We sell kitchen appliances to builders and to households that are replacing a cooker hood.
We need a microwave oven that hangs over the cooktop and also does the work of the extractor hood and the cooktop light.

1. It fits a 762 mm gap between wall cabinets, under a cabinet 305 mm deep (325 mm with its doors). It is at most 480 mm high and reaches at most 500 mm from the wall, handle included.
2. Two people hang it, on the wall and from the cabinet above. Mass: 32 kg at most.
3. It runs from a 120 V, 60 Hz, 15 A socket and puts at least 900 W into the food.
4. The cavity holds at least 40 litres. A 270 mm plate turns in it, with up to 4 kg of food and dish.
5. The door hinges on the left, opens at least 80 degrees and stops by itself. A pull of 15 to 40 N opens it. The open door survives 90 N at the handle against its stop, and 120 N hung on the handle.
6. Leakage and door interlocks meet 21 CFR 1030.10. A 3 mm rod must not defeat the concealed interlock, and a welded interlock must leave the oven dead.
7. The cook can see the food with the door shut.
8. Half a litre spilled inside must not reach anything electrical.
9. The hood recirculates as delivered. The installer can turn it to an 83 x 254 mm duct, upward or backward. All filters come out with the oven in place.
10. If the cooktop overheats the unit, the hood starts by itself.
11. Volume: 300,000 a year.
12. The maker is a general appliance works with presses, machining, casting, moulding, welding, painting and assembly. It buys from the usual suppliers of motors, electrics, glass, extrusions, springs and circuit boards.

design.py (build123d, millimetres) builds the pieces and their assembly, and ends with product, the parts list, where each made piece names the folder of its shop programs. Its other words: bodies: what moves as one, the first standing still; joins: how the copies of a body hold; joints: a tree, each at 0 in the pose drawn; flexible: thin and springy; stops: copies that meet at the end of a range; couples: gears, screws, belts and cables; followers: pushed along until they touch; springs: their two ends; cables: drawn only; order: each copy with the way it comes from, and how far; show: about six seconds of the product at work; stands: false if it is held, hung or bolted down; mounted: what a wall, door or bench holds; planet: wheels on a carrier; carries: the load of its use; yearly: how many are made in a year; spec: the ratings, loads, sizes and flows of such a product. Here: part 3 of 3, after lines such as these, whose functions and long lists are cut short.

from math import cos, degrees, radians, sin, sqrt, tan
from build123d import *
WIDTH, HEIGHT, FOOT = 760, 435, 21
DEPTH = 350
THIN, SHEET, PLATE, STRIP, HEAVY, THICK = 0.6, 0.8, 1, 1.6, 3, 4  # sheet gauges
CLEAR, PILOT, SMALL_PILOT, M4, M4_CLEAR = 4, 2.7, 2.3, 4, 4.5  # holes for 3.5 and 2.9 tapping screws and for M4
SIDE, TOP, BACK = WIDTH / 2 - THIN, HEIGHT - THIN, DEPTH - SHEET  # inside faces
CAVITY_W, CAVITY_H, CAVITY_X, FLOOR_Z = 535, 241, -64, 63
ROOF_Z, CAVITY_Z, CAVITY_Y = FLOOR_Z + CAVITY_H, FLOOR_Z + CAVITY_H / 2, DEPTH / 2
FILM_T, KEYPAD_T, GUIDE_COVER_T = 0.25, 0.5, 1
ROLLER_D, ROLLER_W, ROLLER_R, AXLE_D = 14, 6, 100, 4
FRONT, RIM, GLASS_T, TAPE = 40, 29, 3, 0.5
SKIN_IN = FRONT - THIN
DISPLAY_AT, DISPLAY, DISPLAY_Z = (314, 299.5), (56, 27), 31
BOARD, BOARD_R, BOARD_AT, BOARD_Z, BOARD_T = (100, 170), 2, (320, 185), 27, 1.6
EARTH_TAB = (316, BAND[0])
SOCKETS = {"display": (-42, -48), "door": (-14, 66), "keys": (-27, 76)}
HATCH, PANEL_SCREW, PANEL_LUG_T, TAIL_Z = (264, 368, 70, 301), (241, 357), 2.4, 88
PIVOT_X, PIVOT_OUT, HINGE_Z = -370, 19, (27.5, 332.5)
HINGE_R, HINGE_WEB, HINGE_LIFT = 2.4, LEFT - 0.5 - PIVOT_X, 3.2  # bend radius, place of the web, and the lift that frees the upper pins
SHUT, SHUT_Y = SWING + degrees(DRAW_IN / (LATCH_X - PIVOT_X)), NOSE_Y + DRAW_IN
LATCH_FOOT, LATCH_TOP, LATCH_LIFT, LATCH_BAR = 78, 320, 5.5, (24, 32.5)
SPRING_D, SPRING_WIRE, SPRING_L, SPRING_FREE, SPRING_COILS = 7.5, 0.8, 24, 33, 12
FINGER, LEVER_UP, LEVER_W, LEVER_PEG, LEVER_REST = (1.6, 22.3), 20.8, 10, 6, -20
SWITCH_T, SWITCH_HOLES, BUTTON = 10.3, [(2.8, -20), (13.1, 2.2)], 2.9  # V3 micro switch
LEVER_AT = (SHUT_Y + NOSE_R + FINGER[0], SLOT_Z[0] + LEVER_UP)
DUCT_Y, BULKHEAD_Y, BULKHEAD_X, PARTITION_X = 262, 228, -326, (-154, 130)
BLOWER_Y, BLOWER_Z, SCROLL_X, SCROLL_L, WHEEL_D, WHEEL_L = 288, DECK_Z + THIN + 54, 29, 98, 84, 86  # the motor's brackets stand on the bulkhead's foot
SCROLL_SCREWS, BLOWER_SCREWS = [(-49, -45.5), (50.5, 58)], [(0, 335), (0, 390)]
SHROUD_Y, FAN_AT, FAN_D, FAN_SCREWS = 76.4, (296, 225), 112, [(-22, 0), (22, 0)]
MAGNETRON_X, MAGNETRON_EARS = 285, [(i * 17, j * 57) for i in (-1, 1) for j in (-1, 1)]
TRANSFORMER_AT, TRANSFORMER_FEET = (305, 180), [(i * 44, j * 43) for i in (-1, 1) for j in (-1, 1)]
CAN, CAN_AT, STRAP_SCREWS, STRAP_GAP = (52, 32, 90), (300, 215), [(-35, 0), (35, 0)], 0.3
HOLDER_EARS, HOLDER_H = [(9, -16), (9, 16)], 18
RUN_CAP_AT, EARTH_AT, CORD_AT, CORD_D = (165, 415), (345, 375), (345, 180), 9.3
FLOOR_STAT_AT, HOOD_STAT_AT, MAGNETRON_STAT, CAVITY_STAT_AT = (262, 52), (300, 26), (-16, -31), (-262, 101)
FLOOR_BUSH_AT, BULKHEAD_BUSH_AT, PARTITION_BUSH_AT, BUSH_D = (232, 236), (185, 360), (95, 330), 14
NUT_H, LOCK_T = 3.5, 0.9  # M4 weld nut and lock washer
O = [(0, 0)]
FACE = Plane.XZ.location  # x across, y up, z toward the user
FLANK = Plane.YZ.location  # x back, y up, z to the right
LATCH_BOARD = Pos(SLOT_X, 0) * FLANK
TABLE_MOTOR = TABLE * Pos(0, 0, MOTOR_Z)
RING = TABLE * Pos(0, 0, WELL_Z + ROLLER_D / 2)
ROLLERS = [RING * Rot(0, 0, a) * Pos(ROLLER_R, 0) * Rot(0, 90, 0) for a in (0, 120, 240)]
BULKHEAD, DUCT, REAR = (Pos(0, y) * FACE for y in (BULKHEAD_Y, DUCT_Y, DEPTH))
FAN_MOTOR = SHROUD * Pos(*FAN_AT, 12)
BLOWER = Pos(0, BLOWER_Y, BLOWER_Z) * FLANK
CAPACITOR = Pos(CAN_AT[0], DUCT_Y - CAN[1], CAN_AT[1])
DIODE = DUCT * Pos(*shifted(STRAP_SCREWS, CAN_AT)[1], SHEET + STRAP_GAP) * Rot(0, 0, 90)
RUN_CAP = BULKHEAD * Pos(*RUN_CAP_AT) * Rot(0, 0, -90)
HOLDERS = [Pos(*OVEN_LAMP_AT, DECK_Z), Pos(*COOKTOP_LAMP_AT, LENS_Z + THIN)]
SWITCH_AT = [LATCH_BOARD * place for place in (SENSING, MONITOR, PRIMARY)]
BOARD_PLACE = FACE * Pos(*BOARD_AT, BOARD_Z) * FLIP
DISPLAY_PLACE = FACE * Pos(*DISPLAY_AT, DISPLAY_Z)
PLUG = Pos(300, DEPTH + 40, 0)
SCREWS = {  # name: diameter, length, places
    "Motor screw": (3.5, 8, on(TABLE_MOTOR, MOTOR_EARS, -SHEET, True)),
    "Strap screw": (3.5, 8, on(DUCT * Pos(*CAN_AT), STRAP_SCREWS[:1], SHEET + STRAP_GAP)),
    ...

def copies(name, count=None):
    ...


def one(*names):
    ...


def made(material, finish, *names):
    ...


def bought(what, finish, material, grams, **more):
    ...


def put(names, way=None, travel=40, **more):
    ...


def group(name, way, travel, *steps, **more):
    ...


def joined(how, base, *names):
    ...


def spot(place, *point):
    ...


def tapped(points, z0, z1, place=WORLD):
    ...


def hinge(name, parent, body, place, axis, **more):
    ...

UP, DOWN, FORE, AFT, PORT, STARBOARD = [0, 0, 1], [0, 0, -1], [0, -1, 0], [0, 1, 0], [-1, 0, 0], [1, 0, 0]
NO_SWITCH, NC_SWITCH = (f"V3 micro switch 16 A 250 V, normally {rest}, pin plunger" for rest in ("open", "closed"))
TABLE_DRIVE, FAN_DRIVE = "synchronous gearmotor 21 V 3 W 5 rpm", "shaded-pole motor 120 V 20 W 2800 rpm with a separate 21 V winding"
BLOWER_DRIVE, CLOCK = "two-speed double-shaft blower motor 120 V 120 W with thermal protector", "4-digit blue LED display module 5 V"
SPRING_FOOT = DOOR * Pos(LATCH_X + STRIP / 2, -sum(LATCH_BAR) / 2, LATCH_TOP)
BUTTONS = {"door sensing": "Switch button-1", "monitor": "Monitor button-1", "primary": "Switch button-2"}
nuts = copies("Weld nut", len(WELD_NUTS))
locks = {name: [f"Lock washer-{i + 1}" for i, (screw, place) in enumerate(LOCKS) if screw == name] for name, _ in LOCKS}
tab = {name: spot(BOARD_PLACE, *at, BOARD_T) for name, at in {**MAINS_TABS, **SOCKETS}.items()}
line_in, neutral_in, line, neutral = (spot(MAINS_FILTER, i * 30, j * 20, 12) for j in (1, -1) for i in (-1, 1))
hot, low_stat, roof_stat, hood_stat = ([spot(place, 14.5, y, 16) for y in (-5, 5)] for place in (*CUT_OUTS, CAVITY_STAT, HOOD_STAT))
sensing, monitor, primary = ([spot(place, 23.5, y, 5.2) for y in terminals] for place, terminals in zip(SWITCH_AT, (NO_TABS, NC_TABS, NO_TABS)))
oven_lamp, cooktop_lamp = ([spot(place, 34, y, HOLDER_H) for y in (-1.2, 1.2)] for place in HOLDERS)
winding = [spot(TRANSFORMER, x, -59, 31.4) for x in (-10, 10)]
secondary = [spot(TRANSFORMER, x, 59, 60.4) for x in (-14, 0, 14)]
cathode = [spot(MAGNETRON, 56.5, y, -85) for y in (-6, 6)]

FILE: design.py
can = [spot(CAPACITOR, x, 16, CAN[2] / 2 + 14) for x in (-12, 12)]
fan, low_volts = ([spot(FAN_MOTOR, x, y, 28) for x in (-8, 8)] for y in (-44, -30))
table = [spot(TABLE_MOTOR, x, 49, -7.6) for x in (-4, 4)]
run_cap = [spot(RUN_CAP, 16, y, 31) for y in (-10, 10)]
blower = [spot(BLOWER, x, y, 6) for x, y in ((33, -36), (37, -36), (41, -36), (35, -41), (40, -41))]
CORD = [spot(PLUG, 0, 0, 11), [340, DEPTH + 14, 60], [CORD_AT[0], DEPTH + 12, HEIGHT - 10], [CORD_AT[0], DEPTH - 10, HEIGHT + 5], [CORD_AT[0], CORD_AT[1] + 25, HEIGHT + 5],
        *([*CORD_AT, HEIGHT + z] for z in (3, -5, -20))]
SHAFTWAY = [[355, 110, 375], [355, 56, 325], [355, 52, 280]]  # from the top channel down to the front of the bay
REARWARD = [[368, 48, 84], [370, SHROUD_Y, 81], [370, 112, 84]]  # past the fan shroud
BESIDE = [[370, 125, 190], [370, 215, 200]]
TO_FLOOR = [[345, 52, 72], [356, SHROUD_Y, 67], [340, 105, 72], [240, 112, 72], [FLOOR_BUSH_AT[0], FLOOR_BUSH_AT[1] - 30, 85]]
UNDER = [*([*FLOOR_BUSH_AT, FLOOR_Z + z] for z in (15, 0, -15)), [130, 262, 28]]  # behind the openings of the grease filters
ACROSS = [[200, 95, 345], *([x + dx, *PARTITION_BUSH_AT] for x in PARTITION_X[::-1] for dx in (12, -12))]
TO_BLOWER = [*([BULKHEAD_BUSH_AT[0], BULKHEAD_Y + y, BULKHEAD_BUSH_AT[1]] for y in (-18, 0, 18)), [160, 305, 325], *([x, 335, 315] for x in (135, 80, 24))]


def wire(d, colour, *points):
    return {"d": d, "finish": colour + " plastic", "through": [["case", list(point)] for point in points]}


def pin(socket, n, rise=0, down=0):
    return spot(BOARD_PLACE, SOCKETS[socket][0] + 2 * n, SOCKETS[socket][1] + down, BOARD_T + rise)


def inside(name):
    return [tab[name][0] - 8, 12, tab[name][2]]


HARNESS = [
    wire(CORD_D, "black", *CORD), wire(3, "black", *CORD, [280, 190, 420], line_in), wire(3, "white", *CORD, neutral_in), wire(3, "green", *CORD, spot(BULKHEAD, EARTH_AT[0], EARTH_AT[1] + 4, SHEET)),

    wire(2, "green", spot(FACE, *EARTH_TAB, SKIN_IN - 14), [EARTH_TAB[0], -10, 82], [EARTH_TAB[0] + 20, 12, 100], *SHAFTWAY[::-1], spot(BULKHEAD, EARTH_AT[0], EARTH_AT[1] - 4, SHEET)),  # control skin
    # Live: fuse, the cut-outs on the cavity's roof, the magnetron and the floor, primary switch, two power relays in series on the board, transformer
    wire(3, "black", line, [250, 190, 365], *ACROSS, roof_stat[0]), wire(3, "black", roof_stat[1], *ACROSS[::-1], *SHAFTWAY, *REARWARD, BESIDE[0], hot[0]), wire(3, "black", hot[1], BESIDE[0], *REARWARD[::-1], low_stat[0]),
    wire(3, "black", low_stat[1], [255, 45, 150], [245, 26, 228], primary[0]), wire(3, "brown", primary[1], [245, 34, 228], inside("PRIMARY"), tab["PRIMARY"]),
    wire(3, "red", tab["POWER"], inside("POWER"), *REARWARD, winding[0]), wire(3, "white", neutral, *SHAFTWAY, *REARWARD, winding[1]),
    # The monitor switch, which the shut door opens, lies between the primary switch's outlet and neutral; the door-sensing switch feeds the power relays' coils
    wire(3, "brown", primary[1], [238, 36, 195], monitor[0]), wire(3, "white", winding[1], *REARWARD[::-1], monitor[1]),
    *[wire(1.4, "violet", terminal, [250, 64, 112], inside("door"), pin("door", n)) for n, terminal in enumerate(sensing)],
    # High voltage
    wire(3.5, "red", secondary[2], [345, 240, 150], [345, 222, 270], can[0]), *[wire(3.5, "red", a, [365, 240, 135], BESIDE[1], b) for a, b in zip(secondary, cathode)],
    wire(3.5, "red", can[1], [350, 225, 270], cathode[1]), wire(3.5, "red", can[1], [326, 246, 280], [336, 242, 264], spot(DIODE, 30, 0, 14)),
    # Control board, motors and lamps
    wire(2, "black", primary[0], [248, 22, 228], inside("L"), tab["L"]), wire(2, "white", neutral, *SHAFTWAY, inside("N"), tab["N"]),
    wire(2, "orange", tab["MOTORS"], inside("MOTORS"), fan[0]), wire(2, "white", tab["N"], inside("N"), fan[1]), *[wire(1.6, "blue", a, *TO_FLOOR, *UNDER, [40, 228, 26], b) for a, b in zip(low_volts, table)],
    wire(2, "yellow", tab["LAMP"], inside("LAMP"), *SHAFTWAY[:0:-1], oven_lamp[0]), wire(2, "white", neutral, [275, 70, 345], oven_lamp[1]),
    *[wire(2, colour, tab[name], inside("COOKTOP"), *TO_FLOOR, *UNDER, end) for colour, name, end in zip(("yellow", "white"), ("COOKTOP", "N"), cooktop_lamp)],
    wire(6, "grey", tab["COOKTOP"], inside("COOKTOP"), *TO_FLOOR, *UNDER, spot(HOLDERS[1], 34, 0, HOLDER_H)),  # the sheath of the cooktop lamp's pair, the only mains under the floor
    *[wire(2, colour, tab[name], inside(name), *SHAFTWAY[::-1], *TO_BLOWER, end) for colour, name, end in zip(("black", "blue"), ("HIGH", "LOW"), blower)],
    wire(2, "white", neutral, *TO_BLOWER, blower[2]), *[wire(2, "grey", a, *TO_BLOWER, b) for a, b in zip(run_cap, blower[3:])],
    *[wire(2, "black", tab[name], inside(name), [325, 24, 130], end) for name, end in zip(("L", "FAN"), hood_stat)],
    *[wire(1.2, "grey", pin("display", n), pin("display", n, 10), [282 + 2 * n, -14, 276], spot(DISPLAY_PLACE, 2 * n - 29, -10, -1.6)) for n in range(4)],
    *[wire(0.8, "grey", *(pin("keys", n / 2, 1, down) for down in (0, 12)), *([DISPLAY_AT[0] + n, -out, TAIL_Z] for out in (30, FRONT - 2 * KEYPAD_T))) for n in range(-5, 6)],  # the membrane's flat tail
]

product = {
    "name": "Over-the-range microwave oven",
    "yearly": 300000,
    "pieces": {
        **made("steel DC01", "white paint", "Front plate", "Back plate", "Cavity floor", "Left wall", "Right wall", "Ceiling", "Waveguide", "Duct wall", "Bulkhead", "Partition", "Motor bracket"),
        **made("structural steel S355", "white paint", "Lower hinge", "Hinge seat", "Upper hinge"),
        **made("structural steel S355", "#1c1c1c paint", "Lower bracket", "Upper bracket"),
        **made("steel DC01", "#1c1c1c paint", "Wrapper", "Blower plate", "Bottom panel", "Door frame", "Door screen", "Choke"),
        **made("galvanised steel DX51D", "zinc steel", "Wall plate", "Capacitor strap"),
        **made("stainless steel 430", "stainless steel", "Door skin", "Control skin"),
        **made("stainless spring steel 301", "stainless steel", "Latch"),
        **made("aluminium 6063-T6", "aluminium", "Handle"),
        **made("bolt steel 23MnB4", "#1c1c1c paint", "Hinge pin"),
        **made("spring steel", "spring steel", "Latch spring"),
        **made("ABS V0", "#1e1e1e plastic", "Door panel"),
        **made("ABS V0", "#b4b4b4 plastic", "Control housing"),
        **made("ABS V0", "#484848 plastic", "Vent grille"),
        **made("PP", "#303030 plastic", "Choke cover"),
        **made("PP V0", "#e6e0cc plastic", "Fan shroud", "Air guide", "Fan blade"),
        **made("PP V0", "#3a3a3a plastic", "Left scroll", "Right scroll"),
        **made("PP-GF30", "#e6e0cc plastic", "Blower wheel"),
        **made("PBT-GF30 V0", "#262626 plastic", "Latch board"),
        **made("acetal (POM)", "#8c8c8c plastic", "Switch lever"),
        **made("PPS-GF40", "#e8e6dc plastic", "Coupler"),
        **made("PPSU", "#e8e6dc plastic", "Roller ring", "Roller"),
        **made("PC", "clear", "Lamp lens"),
        **made("PP", "white plastic", "Waveguide cover"),
        **made("PET", "clear", "Door film", "Lamp film"),
        "Keypad overlay": {"folder": "keypad_overlay", "material": "PC", "finish": "#505058 clear", "flexible": True},
        **made("FR4", "green", "Control board"),
        "Door glass": bought("toughened glass pane 3 mm, two holes", "clear", "glass", 1290),
        "Glass tray": bought("glass turntable tray 305 mm", "clear", "glass", 850),
        "Dish": bought("glass casserole 2 l", "clear", "glass", 900, prop=True),
        "Dish lid": bought("glass casserole lid", "clear", "glass", 480, prop=True),
        "Magnetron": bought("magnetron 2450 MHz 1000 W", "zinc steel", "steel", 850, threads=[*tapped(MAGNETRON_EARS, -4, 0), *tapped([MAGNETRON_STAT], 42, 47, FLANK)]),
        "Transformer": bought("microwave transformer 120 V to 2100 V and 3.3 V, 1500 W", "#6a6a60 paint", "steel", 4400, threads=tapped(TRANSFORMER_FEET, 0, 4)),
        "HV capacitor": bought("capacitor 0.95 uF 2100 V with bleeder resistor", "aluminium", "aluminium", 160),
        "HV diode": bought("rectifier 12 kV 0.5 A with earth lug", "black plastic", "epoxy", 5),
        "Mains filter": bought("mains noise filter 120 V with 20 A fuse", "#c8b070 plastic", "FR4", 70),
        "Thermal cut-out": bought("thermal cut-out 145 C 125 V 20 A", "black plastic", "bakelite", 6),
        "Cavity cut-out": bought("thermal cut-out 120 C 125 V 20 A", "black plastic", "bakelite", 6),
        "Hood thermostat": bought("thermostat closing at 56 C 125 V 10 A", "black plastic", "bakelite", 6),
        "Door switch": bought(NO_SWITCH, "#202020 plastic", "PBT", 6),
        "Switch button": bought(NO_SWITCH, "red plastic", "PBT", 0.2),
        "Monitor switch": bought(NC_SWITCH, "#d8d8d0 plastic", "PBT", 6),
        "Monitor button": bought(NC_SWITCH, "green plastic", "PBT", 0.2),
        "Turntable motor": bought(TABLE_DRIVE, "zinc steel", "steel", 90),
        "Turntable shaft": bought(TABLE_DRIVE, "white plastic", "acetal", 2),
        "Fan motor": bought(FAN_DRIVE, "#77736a paint", "steel", 380),
        "Fan shaft": bought(FAN_DRIVE, "steel", "steel", 10),
        "Blower motor": bought(BLOWER_DRIVE, "zinc steel", "steel", 1400, threads=[*tapped(SCROLL_SCREWS, SCROLL_X - 4, SCROLL_X), *tapped(SCROLL_SCREWS, -SCROLL_X, 4 - SCROLL_X),
                                                                                *tapped([(z - BLOWER_Z, 0) for x, z in BLOWER_SCREWS], BACK - BLOWER_Y - 4, BACK - BLOWER_Y, FLANK)]),
        "Blower shaft": bought(BLOWER_DRIVE, "steel", "steel", 36),
        "Blower capacitor": bought("motor run capacitor 10 uF 250 V", "black plastic", "PBT", 30),
        "Lamp holder": bought("E17 porcelain lamp holder with bracket and terminal cap", "white plastic", "ceramic", 25, threads=[{"male": False, "d": 16.6, "pitch": 2.8, "from": [0, 0, HOLDER_H], "to": [15, 0, HOLDER_H]}]),
        "Bulb": bought("LED appliance bulb E17 120 V 4 W", "clear", "glass", 9, threads=[{"male": True, "d": 16.6, "pitch": 2.8, "from": [0, 0, 0], "to": [0, 0, -15]}]),
        "Display": bought(CLOCK, "#222226 plastic", "PBT", 18),
        "Display LEDs": bought(CLOCK, "#4060ff plastic", "epoxy", 2),
        "Key membrane": bought("membrane switch, 26 keys in a 5 x 6 matrix, with an 11-way tail of 1 mm pitch", "#060606 plastic", "PET", 18),
        "Grease filter": bought("aluminium mesh grease filter with spring clips", "#4a4a4a paint", "aluminium", 70),
        "Charcoal filter": bought("charcoal filter pad", "black plastic", "foam", 45),
        "Mains plug": bought("NEMA 5-15 plug on a 3 x 14 AWG cord", "black plastic", "PVC", 40),
        "Cord grip": bought("snap-in strain relief bush for 9.3 mm cord", "black plastic", "PA6", 2),
        "Wire bush": bought("snap-in wire bush 14 mm", "black plastic", "PA6", 1),
        "Push rivet": bought("push rivet 4 mm", "white plastic", "PP", 0.2),
        "Earth terminal": bought("ring terminal 4 mm, toothed", "brass", "brass", 0.3),
        "Cabinet nut": bought("round weld nut M6", "steel", "steel", 3),
        "Weld nut": bought("round weld nut M4", "steel", "steel", 1, threads=tapped(O, 0, NUT_H)),
        "Weld stud": bought("weld stud M4 x 8", "steel", "steel", 1, threads=[{"male": True, "d": M4, "pitch": 0.7, "from": [0, 0, 0], "to": [0, 0, 8]}]),
        "Stud nut": {"bought": "ISO4032 M4"},
        "Keeper washer": bought("large washer ISO 7093 M4", "zinc steel", "steel", 0.8),
        "Handle spacer": bought("nylon shoulder washer 4.3 x 9 x 4, flange 20", "black plastic", "PA6", 0.4),
        "Shaft retainer": bought("push-on retaining clip for a 6 mm shaft", "blackened steel", "spring steel", 0.2),
        "Lock washer": bought("spring lock washer DIN 127 M4", "zinc steel", "spring steel", 0.2),
        "Glass tape": bought("double-sided foam tape 0.5 mm, cut as a frame", "black plastic", "foam", 4),
        "Hinge washer": bought("nylon washer 6.4 x 11 x 0.8", "white plastic", "PA6", 0.1),
        "Lever washer": {"bought": "ISO7089 M3"},
        **{name: {"bought": f"ISO7045 M4x{length}" if d == M4 else f"TAPPING {d}x{length}"} for name, (d, length, places) in SCREWS.items()},
    },
    "bodies": {
        "case": one("Front plate"),
        "door": one("Door panel", "Door skin", "Door glass", "Glass tape", "Handle", "Door frame", "Door screen", "Door film", "Choke", "Lower bracket", "Upper bracket", "Choke cover", "Latch spring")
        + copies("Handle screw") + locks["Handle screw"] + copies("Handle spacer", 2) + copies("Frame screw") + copies("Hinge pin", 4) + copies("Keeper washer", 2) + copies("Keeper screw"),
        "latch": one("Latch"),
        "lower lever": ["Switch lever-1"],
        **{name: [copy] for name, copy in BUTTONS.items()},
        "turntable": one("Turntable shaft", "Coupler", "Glass tray", "Dish", "Dish lid"),
        "ring": one("Roller ring"),
        **{copy.lower(): [copy] for copy in copies("Roller", 3)},
        "fan": one("Fan shaft", "Fan blade", "Shaft retainer"),
        "blower": one("Blower shaft") + copies("Blower wheel", 2) + copies("Shaft retainer", 3)[1:],
    },
    "joins": [  # all welds but the choke's are spot, projection or stud welds
        *joined("weld", "Cavity floor-1", *one("Motor bracket", "Lower hinge", "Left wall", "Right wall", "Duct wall", "Front plate", "Back plate")),
        *joined("weld", "Ceiling-1", *one("Waveguide", "Bulkhead", "Hinge seat", "Weld stud", "Left wall", "Right wall", "Duct wall", "Front plate", "Back plate"), *copies("Partition", 2)),
        *joined("weld", "Front plate-1", *one("Left wall", "Right wall", "Lower hinge", "Hinge seat"), *copies("Partition", 2)),
        *joined("weld", "Back plate-1", *one("Left wall", "Right wall")),
        *joined("weld", "Right wall-1", "Duct wall-1"),
        *joined("weld", "Bulkhead-1", *copies("Partition", 2)),
        *[[nut, partition, "weld"] for nut, partition in zip(copies("Cabinet nut", 2), copies("Partition", 2))],
        *joined("weld", "Bulkhead-1", *nuts[:4]), *joined("weld", "Bottom panel-1", *nuts[4:6]), *joined("weld", "Duct wall-1", *nuts[6:]),
        *joined("weld", "Door frame-1", *one("Door screen", "Lower bracket", "Upper bracket")),  # each bracket by three projection welds on the rim and three behind the land
        ["Choke-1", "Door frame-1", "weld"],  # one laser seam all round, laid through the frame's rim from its open front
        ["Door film-1", "Door screen-1", "glue"], ["Lamp film-1", "Ceiling-1", "glue"],
        *joined("glue", "Door panel-1", *one("Door skin", "Glass tape")), ["Door glass-1", "Glass tape-1", "glue"],
        *joined("glue", "Control housing-1", *one("Control skin", "Key membrane")),
        *joined("glue", "Key membrane-1", "Keypad overlay-1"),
        *joined("weld", "Lower bracket-1", *copies("Hinge pin", 4)[:2]), *joined("weld", "Upper bracket-1", *copies("Hinge pin", 4)[2:]),  # under their heads, in the loose brackets
        *joined("press", "Lower bracket-1", *copies("Hinge pin", 4)[:2]), *joined("press", "Upper bracket-1", *copies("Hinge pin", 4)[2:]),  # knurled
        *joined("press", "Fan shaft-1", "Fan blade-1"), *joined("press", "Blower shaft-1", *copies("Blower wheel", 2)),  # light fits: a flat drives each, a clip holds it on
        *joined("clamp", "Fan shaft-1", "Shaft retainer-1"), *joined("clamp", "Blower shaft-1", *copies("Shaft retainer", 3)[1:]),
        *joined("snap", "Door panel-1", "Choke cover-1"),
        *joined("snap", "Ceiling-1", *copies("Push rivet", 2)),
        *joined("snap", "Waveguide cover-1", *copies("Push rivet", 2)),
        *joined("snap", "Roller ring-1", *copies("Roller", 3)),
        ["Capacitor strap-1", "HV capacitor-1", "clamp"],
        *joined("snap", "Bottom panel-1", *copies("Grease filter", 2)),
        *[[bush, sheet, "snap"] for bush, sheet in zip(copies("Wire bush", 4), one("Cavity floor", "Bulkhead") + copies("Partition", 2))], ["Cord grip-1", "Wrapper-1", "snap"],
        ["Back plate-1", "Wall plate-1", "rests"], ["Coupler-1", "Turntable shaft-1", "rests"], ["Dish-1", "Glass tray-1", "rests"], ["Dish lid-1", "Dish-1", "rests"],
        ["Glass tray-1", "Coupler-1", "rests"],  # the coupler only drives the tray, whose weight lies on the rollers
    ],
    "joints": [
        hinge("door", "case", "door", Pos(PIVOT_X, -PIVOT_OUT, CAVITY_Z), UP, range=[0, SHUT], holds_by="hand"),
        {"name": "latch", "type": "slide", "on": "door", "moves": "latch", "at": spot(SPRING_FOOT, 0, 0, 0), "axis": UP, "range": [0, LATCH_LIFT]},
        hinge("lower lever", "case", "lower lever", LATCH_BOARD * Pos(*LEVER_AT, LEVER_W / 2), STARBOARD, range=[0, 2 - LEVER_REST]),
        *[{"name": name, "type": "slide", "on": "case", "moves": name, "at": spot(place, 0, 0, SWITCH_T / 2), "axis": list(place.x_axis.direction), "range": [0, 2.5]} for name, place in zip(BUTTONS, SWITCH_AT)],
        hinge("turntable", "case", "turntable", TABLE_MOTOR, UP),
        hinge("ring", "case", "ring", RING, UP),
        *[hinge(name.lower(), "ring", name.lower(), place, list(place.z_axis.direction)) for name, place in zip(copies("Roller", 3), ROLLERS)],
        hinge("fan", "case", "fan", FAN_MOTOR, AFT),
        hinge("blower", "case", "blower", BLOWER, STARBOARD),
    ],
    "stops": [{"joint": "door", "at": 0, "between": ["Hinge pin-2", "Lower hinge-1"]}, {"joint": "door", "at": 0, "between": ["Hinge pin-4", "Upper hinge-1"]},
              {"joint": "door", "at": SHUT, "between": ["Door frame-1", "Front plate-1"]}],
    "couples": [{"follows": "ring", "drive": "turntable", "ratio": 0.5, "between": one("Roller", "Glass tray"), "friction": True, "planet": True},
                *[{"follows": name.lower(), "drive": "ring", "ratio": -2 * ROLLER_R / ROLLER_D, "between": [name, "Cavity floor-1"], "friction": True, "planet": True} for name in copies("Roller", 3)]],
    "cables": HARNESS,

    "followers": [  # the springs in the switches return the lever
        {"joint": "latch", "between": one("Latch", "Latch board"), "toward": -1},
        {"joint": "lower lever", "between": ["Switch lever-1", "Latch-1"], "toward": -1},
        *[{"joint": name, "between": [BUTTONS[name], by], "toward": -1} for name, by in zip(BUTTONS, one("Switch lever", "Switch lever", "Latch"))],
    ],
    "springs": [{"copy": "Latch spring-1", "from": ["latch", spot(SPRING_FOOT, 0, 0, 0)], "to": ["door", spot(SPRING_FOOT, 0, 0, SPRING_L)]}],
    "order": [
        put("Cavity floor-1"), put("Motor bracket-1", DOWN), put(one("Left wall", "Right wall"), UP), *group("duct wall", STARBOARD, 190, put("Duct wall-1"), put(nuts[6:], AFT, 10)),
        *group("roof", UP, 60, put("Ceiling-1"), put("Weld stud-1", UP, 15), put("Waveguide-1", UP), put("Bulkhead-1", UP), put(nuts[:4], AFT, 10), put(copies("Partition", 2), UP, 140), put(copies("Cabinet nut", 2), DOWN, 20)),
        put("Front plate-1", FORE), put(one("Lower hinge", "Hinge seat"), PORT, 60), put("Back plate-1", AFT),
        put(one("Turntable motor", "Turntable shaft"), DOWN), put(copies("Motor screw"), DOWN, 15),
        put("Waveguide cover-1", DOWN), put(copies("Push rivet", 2), DOWN, 15), put("Wire bush-1", UP, 15), put("Wire bush-2", FORE, 15), put(copies("Wire bush", 4)[2:], STARBOARD, 15),
        put("Cavity cut-out-1", UP, 20), put(locks["Stud nut"], UP, 10), put("Stud nut-1", UP, 10),
        put("Lamp film-1", UP), put("Lamp holder-1", UP), put(copies("Oven lamp screw"), DOWN, 15), put("Bulb-1", path=[[-16, 0, 0], [0, 0, 45], [0, -90, 0]]),
        put("HV capacitor-1", STARBOARD, 130), put("Capacitor strap-1", FORE, 50), put("HV diode-1", FORE, 20),
        *[put(names, path=[[0, -60, 0], [140, 0, 0]]) for names in (locks["Diode screw"], one("Strap screw", "Diode screw"))],
        put("Magnetron-1", path=[[0, 0, -30], [180, 0, 0]]), put(locks["Magnetron screw"], UP, 10), put(copies("Magnetron screw"), UP, 15),
        put("Thermal cut-out-1", STARBOARD, 20), put("Cut-out screw-1", STARBOARD, 15),
        put("Transformer-1", STARBOARD, 140), put(locks["Transformer screw"], DOWN, 10), put(copies("Transformer screw"), DOWN, 15),
        *group("interlock", None, 0, put("Latch board-1"), put("Switch lever-1", STARBOARD, 25), put("Lever washer-1", STARBOARD, 10), put(copies("Lever screw"), STARBOARD, 15),
               put(["Door switch-1", "Switch button-1"], STARBOARD, 25), put(["Door switch-2", "Switch button-2"], STARBOARD, 25), put(one("Monitor switch", "Monitor button"), STARBOARD, 25),
               put(copies("Switch screw"), STARBOARD, 35), path=[[0, 12, 0], [170, 0, 0]]),
        *group("cooling fan", STARBOARD, 190, put("Fan shroud-1"), put(one("Fan motor", "Fan shaft"), FORE, 50), put(copies("Fan motor screw"), FORE, 30), put("Fan blade-1", AFT, 30), put("Shaft retainer-1", AFT, 10),
               put("Air guide-1", AFT, 50), put(copies("Air guide screw"), AFT, 15)),
        put(copies("Shroud screw"), FORE, 15),
        put(copies("Latch board screw"), FORE, 15), put("Thermal cut-out-2", UP, 20), put("Thermostat screw-1", UP, 15),
        *[put(name, path=[[0, 0, 25], [140, 0, 0]]) for name in ("Hood thermostat-1", "Thermostat screw-2")],
        put(one("Mains filter", "Blower capacitor", "Earth terminal"), FORE, 20), put(copies("Bulkhead screw") + copies("Earth screw"), FORE, 15),
        put("Hinge washer-1", UP, 10),
        *group("door", None, 0, put("Door panel-1"), put("Glass tape-1", PORT, 20), put("Door glass-1", PORT, 20), put("Door skin-1", PORT, 20), put(copies("Handle spacer", 2), PORT, 20), put("Handle-1", PORT, 20),
               put(locks["Handle screw"], STARBOARD, 10), put(copies("Handle screw"), STARBOARD, 20), put("Latch-1", STARBOARD), put("Latch spring-1", STARBOARD),
               put(copies("Keeper washer", 2), STARBOARD, 10), put(copies("Keeper screw"), STARBOARD, 15),
               *group("frame", STARBOARD, 60, put("Door frame-1"), put("Door screen-1", PORT), put("Choke-1", STARBOARD),
                      *group("lower pins", PORT, 40, put("Lower bracket-1"), put(copies("Hinge pin", 4)[:2], UP, 15)),
                      *group("upper pins", PORT, 40, put("Upper bracket-1"), put(copies("Hinge pin", 4)[2:], DOWN, 15)), put("Door film-1", STARBOARD)),
               put(copies("Frame screw"), STARBOARD, 15), path=[[0, 0, 4.3], [0, -60, 0]]),
        put("Upper hinge-1", path=[[0, 0, HINGE_LIFT], [0, 55, 0], [0, 0, 120]]), put(locks["Hinge screw"], UP, 10), put(copies("Hinge screw"), UP, 15), put("Choke cover-1", STARBOARD, 70),
        *group("controls", None, 0, put("Control housing-1"), put(one("Display", "Display LEDs"), AFT), put(copies("Display screw"), AFT, 15), put("Key membrane-1", FORE, 15),
               put("Keypad overlay-1", FORE, 15), put("Control skin-1", FORE, 20), put("Control board-1", AFT), put(copies("Board screw"), AFT, 15), path=[[0, 0, 7], [0, -60, 0]]),
        put("Wrapper-1", path=[[0, 0, 2.5], [0, DEPTH + 20, 0]]), put("Cord grip-1", UP, 15), put(copies("Panel screw"), FORE, 60),
        *group("blower", UP, 140, put(one("Blower motor", "Blower shaft")), put("Blower wheel-1", PORT, 60), put("Blower wheel-2", STARBOARD, 60),
               put("Shaft retainer-2", PORT, 50), put("Shaft retainer-3", STARBOARD, 50),
               put("Left scroll-1", PORT, 110), put("Right scroll-1", STARBOARD, 110), put(locks["Scroll screw"][:2], STARBOARD, 10), put(locks["Scroll screw"][2:], PORT, 10),
               put(copies("Scroll screw")[:2], STARBOARD, 15), put(copies("Scroll screw")[2:], PORT, 15)),
        put(locks["Blower screw"], AFT, 10), put(copies("Blower screw"), AFT, 15),
        put("Blower plate-1", UP), put(copies("Case screw"), AFT, 15),
        *group("bottom", DOWN, 60, put("Bottom panel-1"), put(nuts[4:6], UP, 10), put("Lamp holder-2", UP), put(copies("Cooktop lamp screw"), DOWN, 15), put("Bulb-2", PORT, 20),
               put("Lamp lens-1", DOWN, 15), put(copies("Lens screw"), DOWN, 15)),
        put(copies("Pan screw"), DOWN, 15), put(copies("Grease filter", 2), DOWN, 20),
        put("Charcoal filter-1", FORE), put("Vent grille-1", path=[[0, -25, 0], [0, 0, 110]]), put(copies("Grille screw"), UP, 15),
        *group("rollers", None, 0, put("Roller ring-1"), *[put(name, list(place.z_axis.direction), 15) for name, place in zip(copies("Roller", 3), ROLLERS)], path=[[0, 0, 40], [0, -360, 0]]),
        *[put(name, path=[[0, 0, 40], [0, -360, 0]]) for name in one("Coupler", "Glass tray", "Dish", "Dish lid")],
        put("Wall plate-1", path=[[0, 0, -6], [0, 30, 0]]),  # the installer screws it to the wall first and hangs the oven on it
        put("Mains plug-1", UP),  # it comes on its cord, which is wired in before the wrapper closes the case
    ],
    "show": [{"move": {"door": SHUT}, "seconds": 1.5}, {"light": True, "move": {"turntable": 180, "fan": 1800, "blower": 1800}, "seconds": 2.5, "steady": True}, {"move": {"door": 0}, "seconds": 1.5}],
    "spec": {"size": [None, None, HEIGHT], "grams": 26000, "volts": 120, "watts": 1700,
             "loads": [{"on": "Handle-1", "newtons": 100, "way": PORT}, {"on": "Handle-1", "newtons": 140, "way": DOWN}, {"joint": "door", "newtons": 70}]},
    "carries": [{"on": ["Glass tray-1"], "newtons": 50}],
    "stands": False,
    "mounted": ["Wall plate-1"],  # the installer's two M6 bolts also hold the cabinet nuts up to the cabinet
}
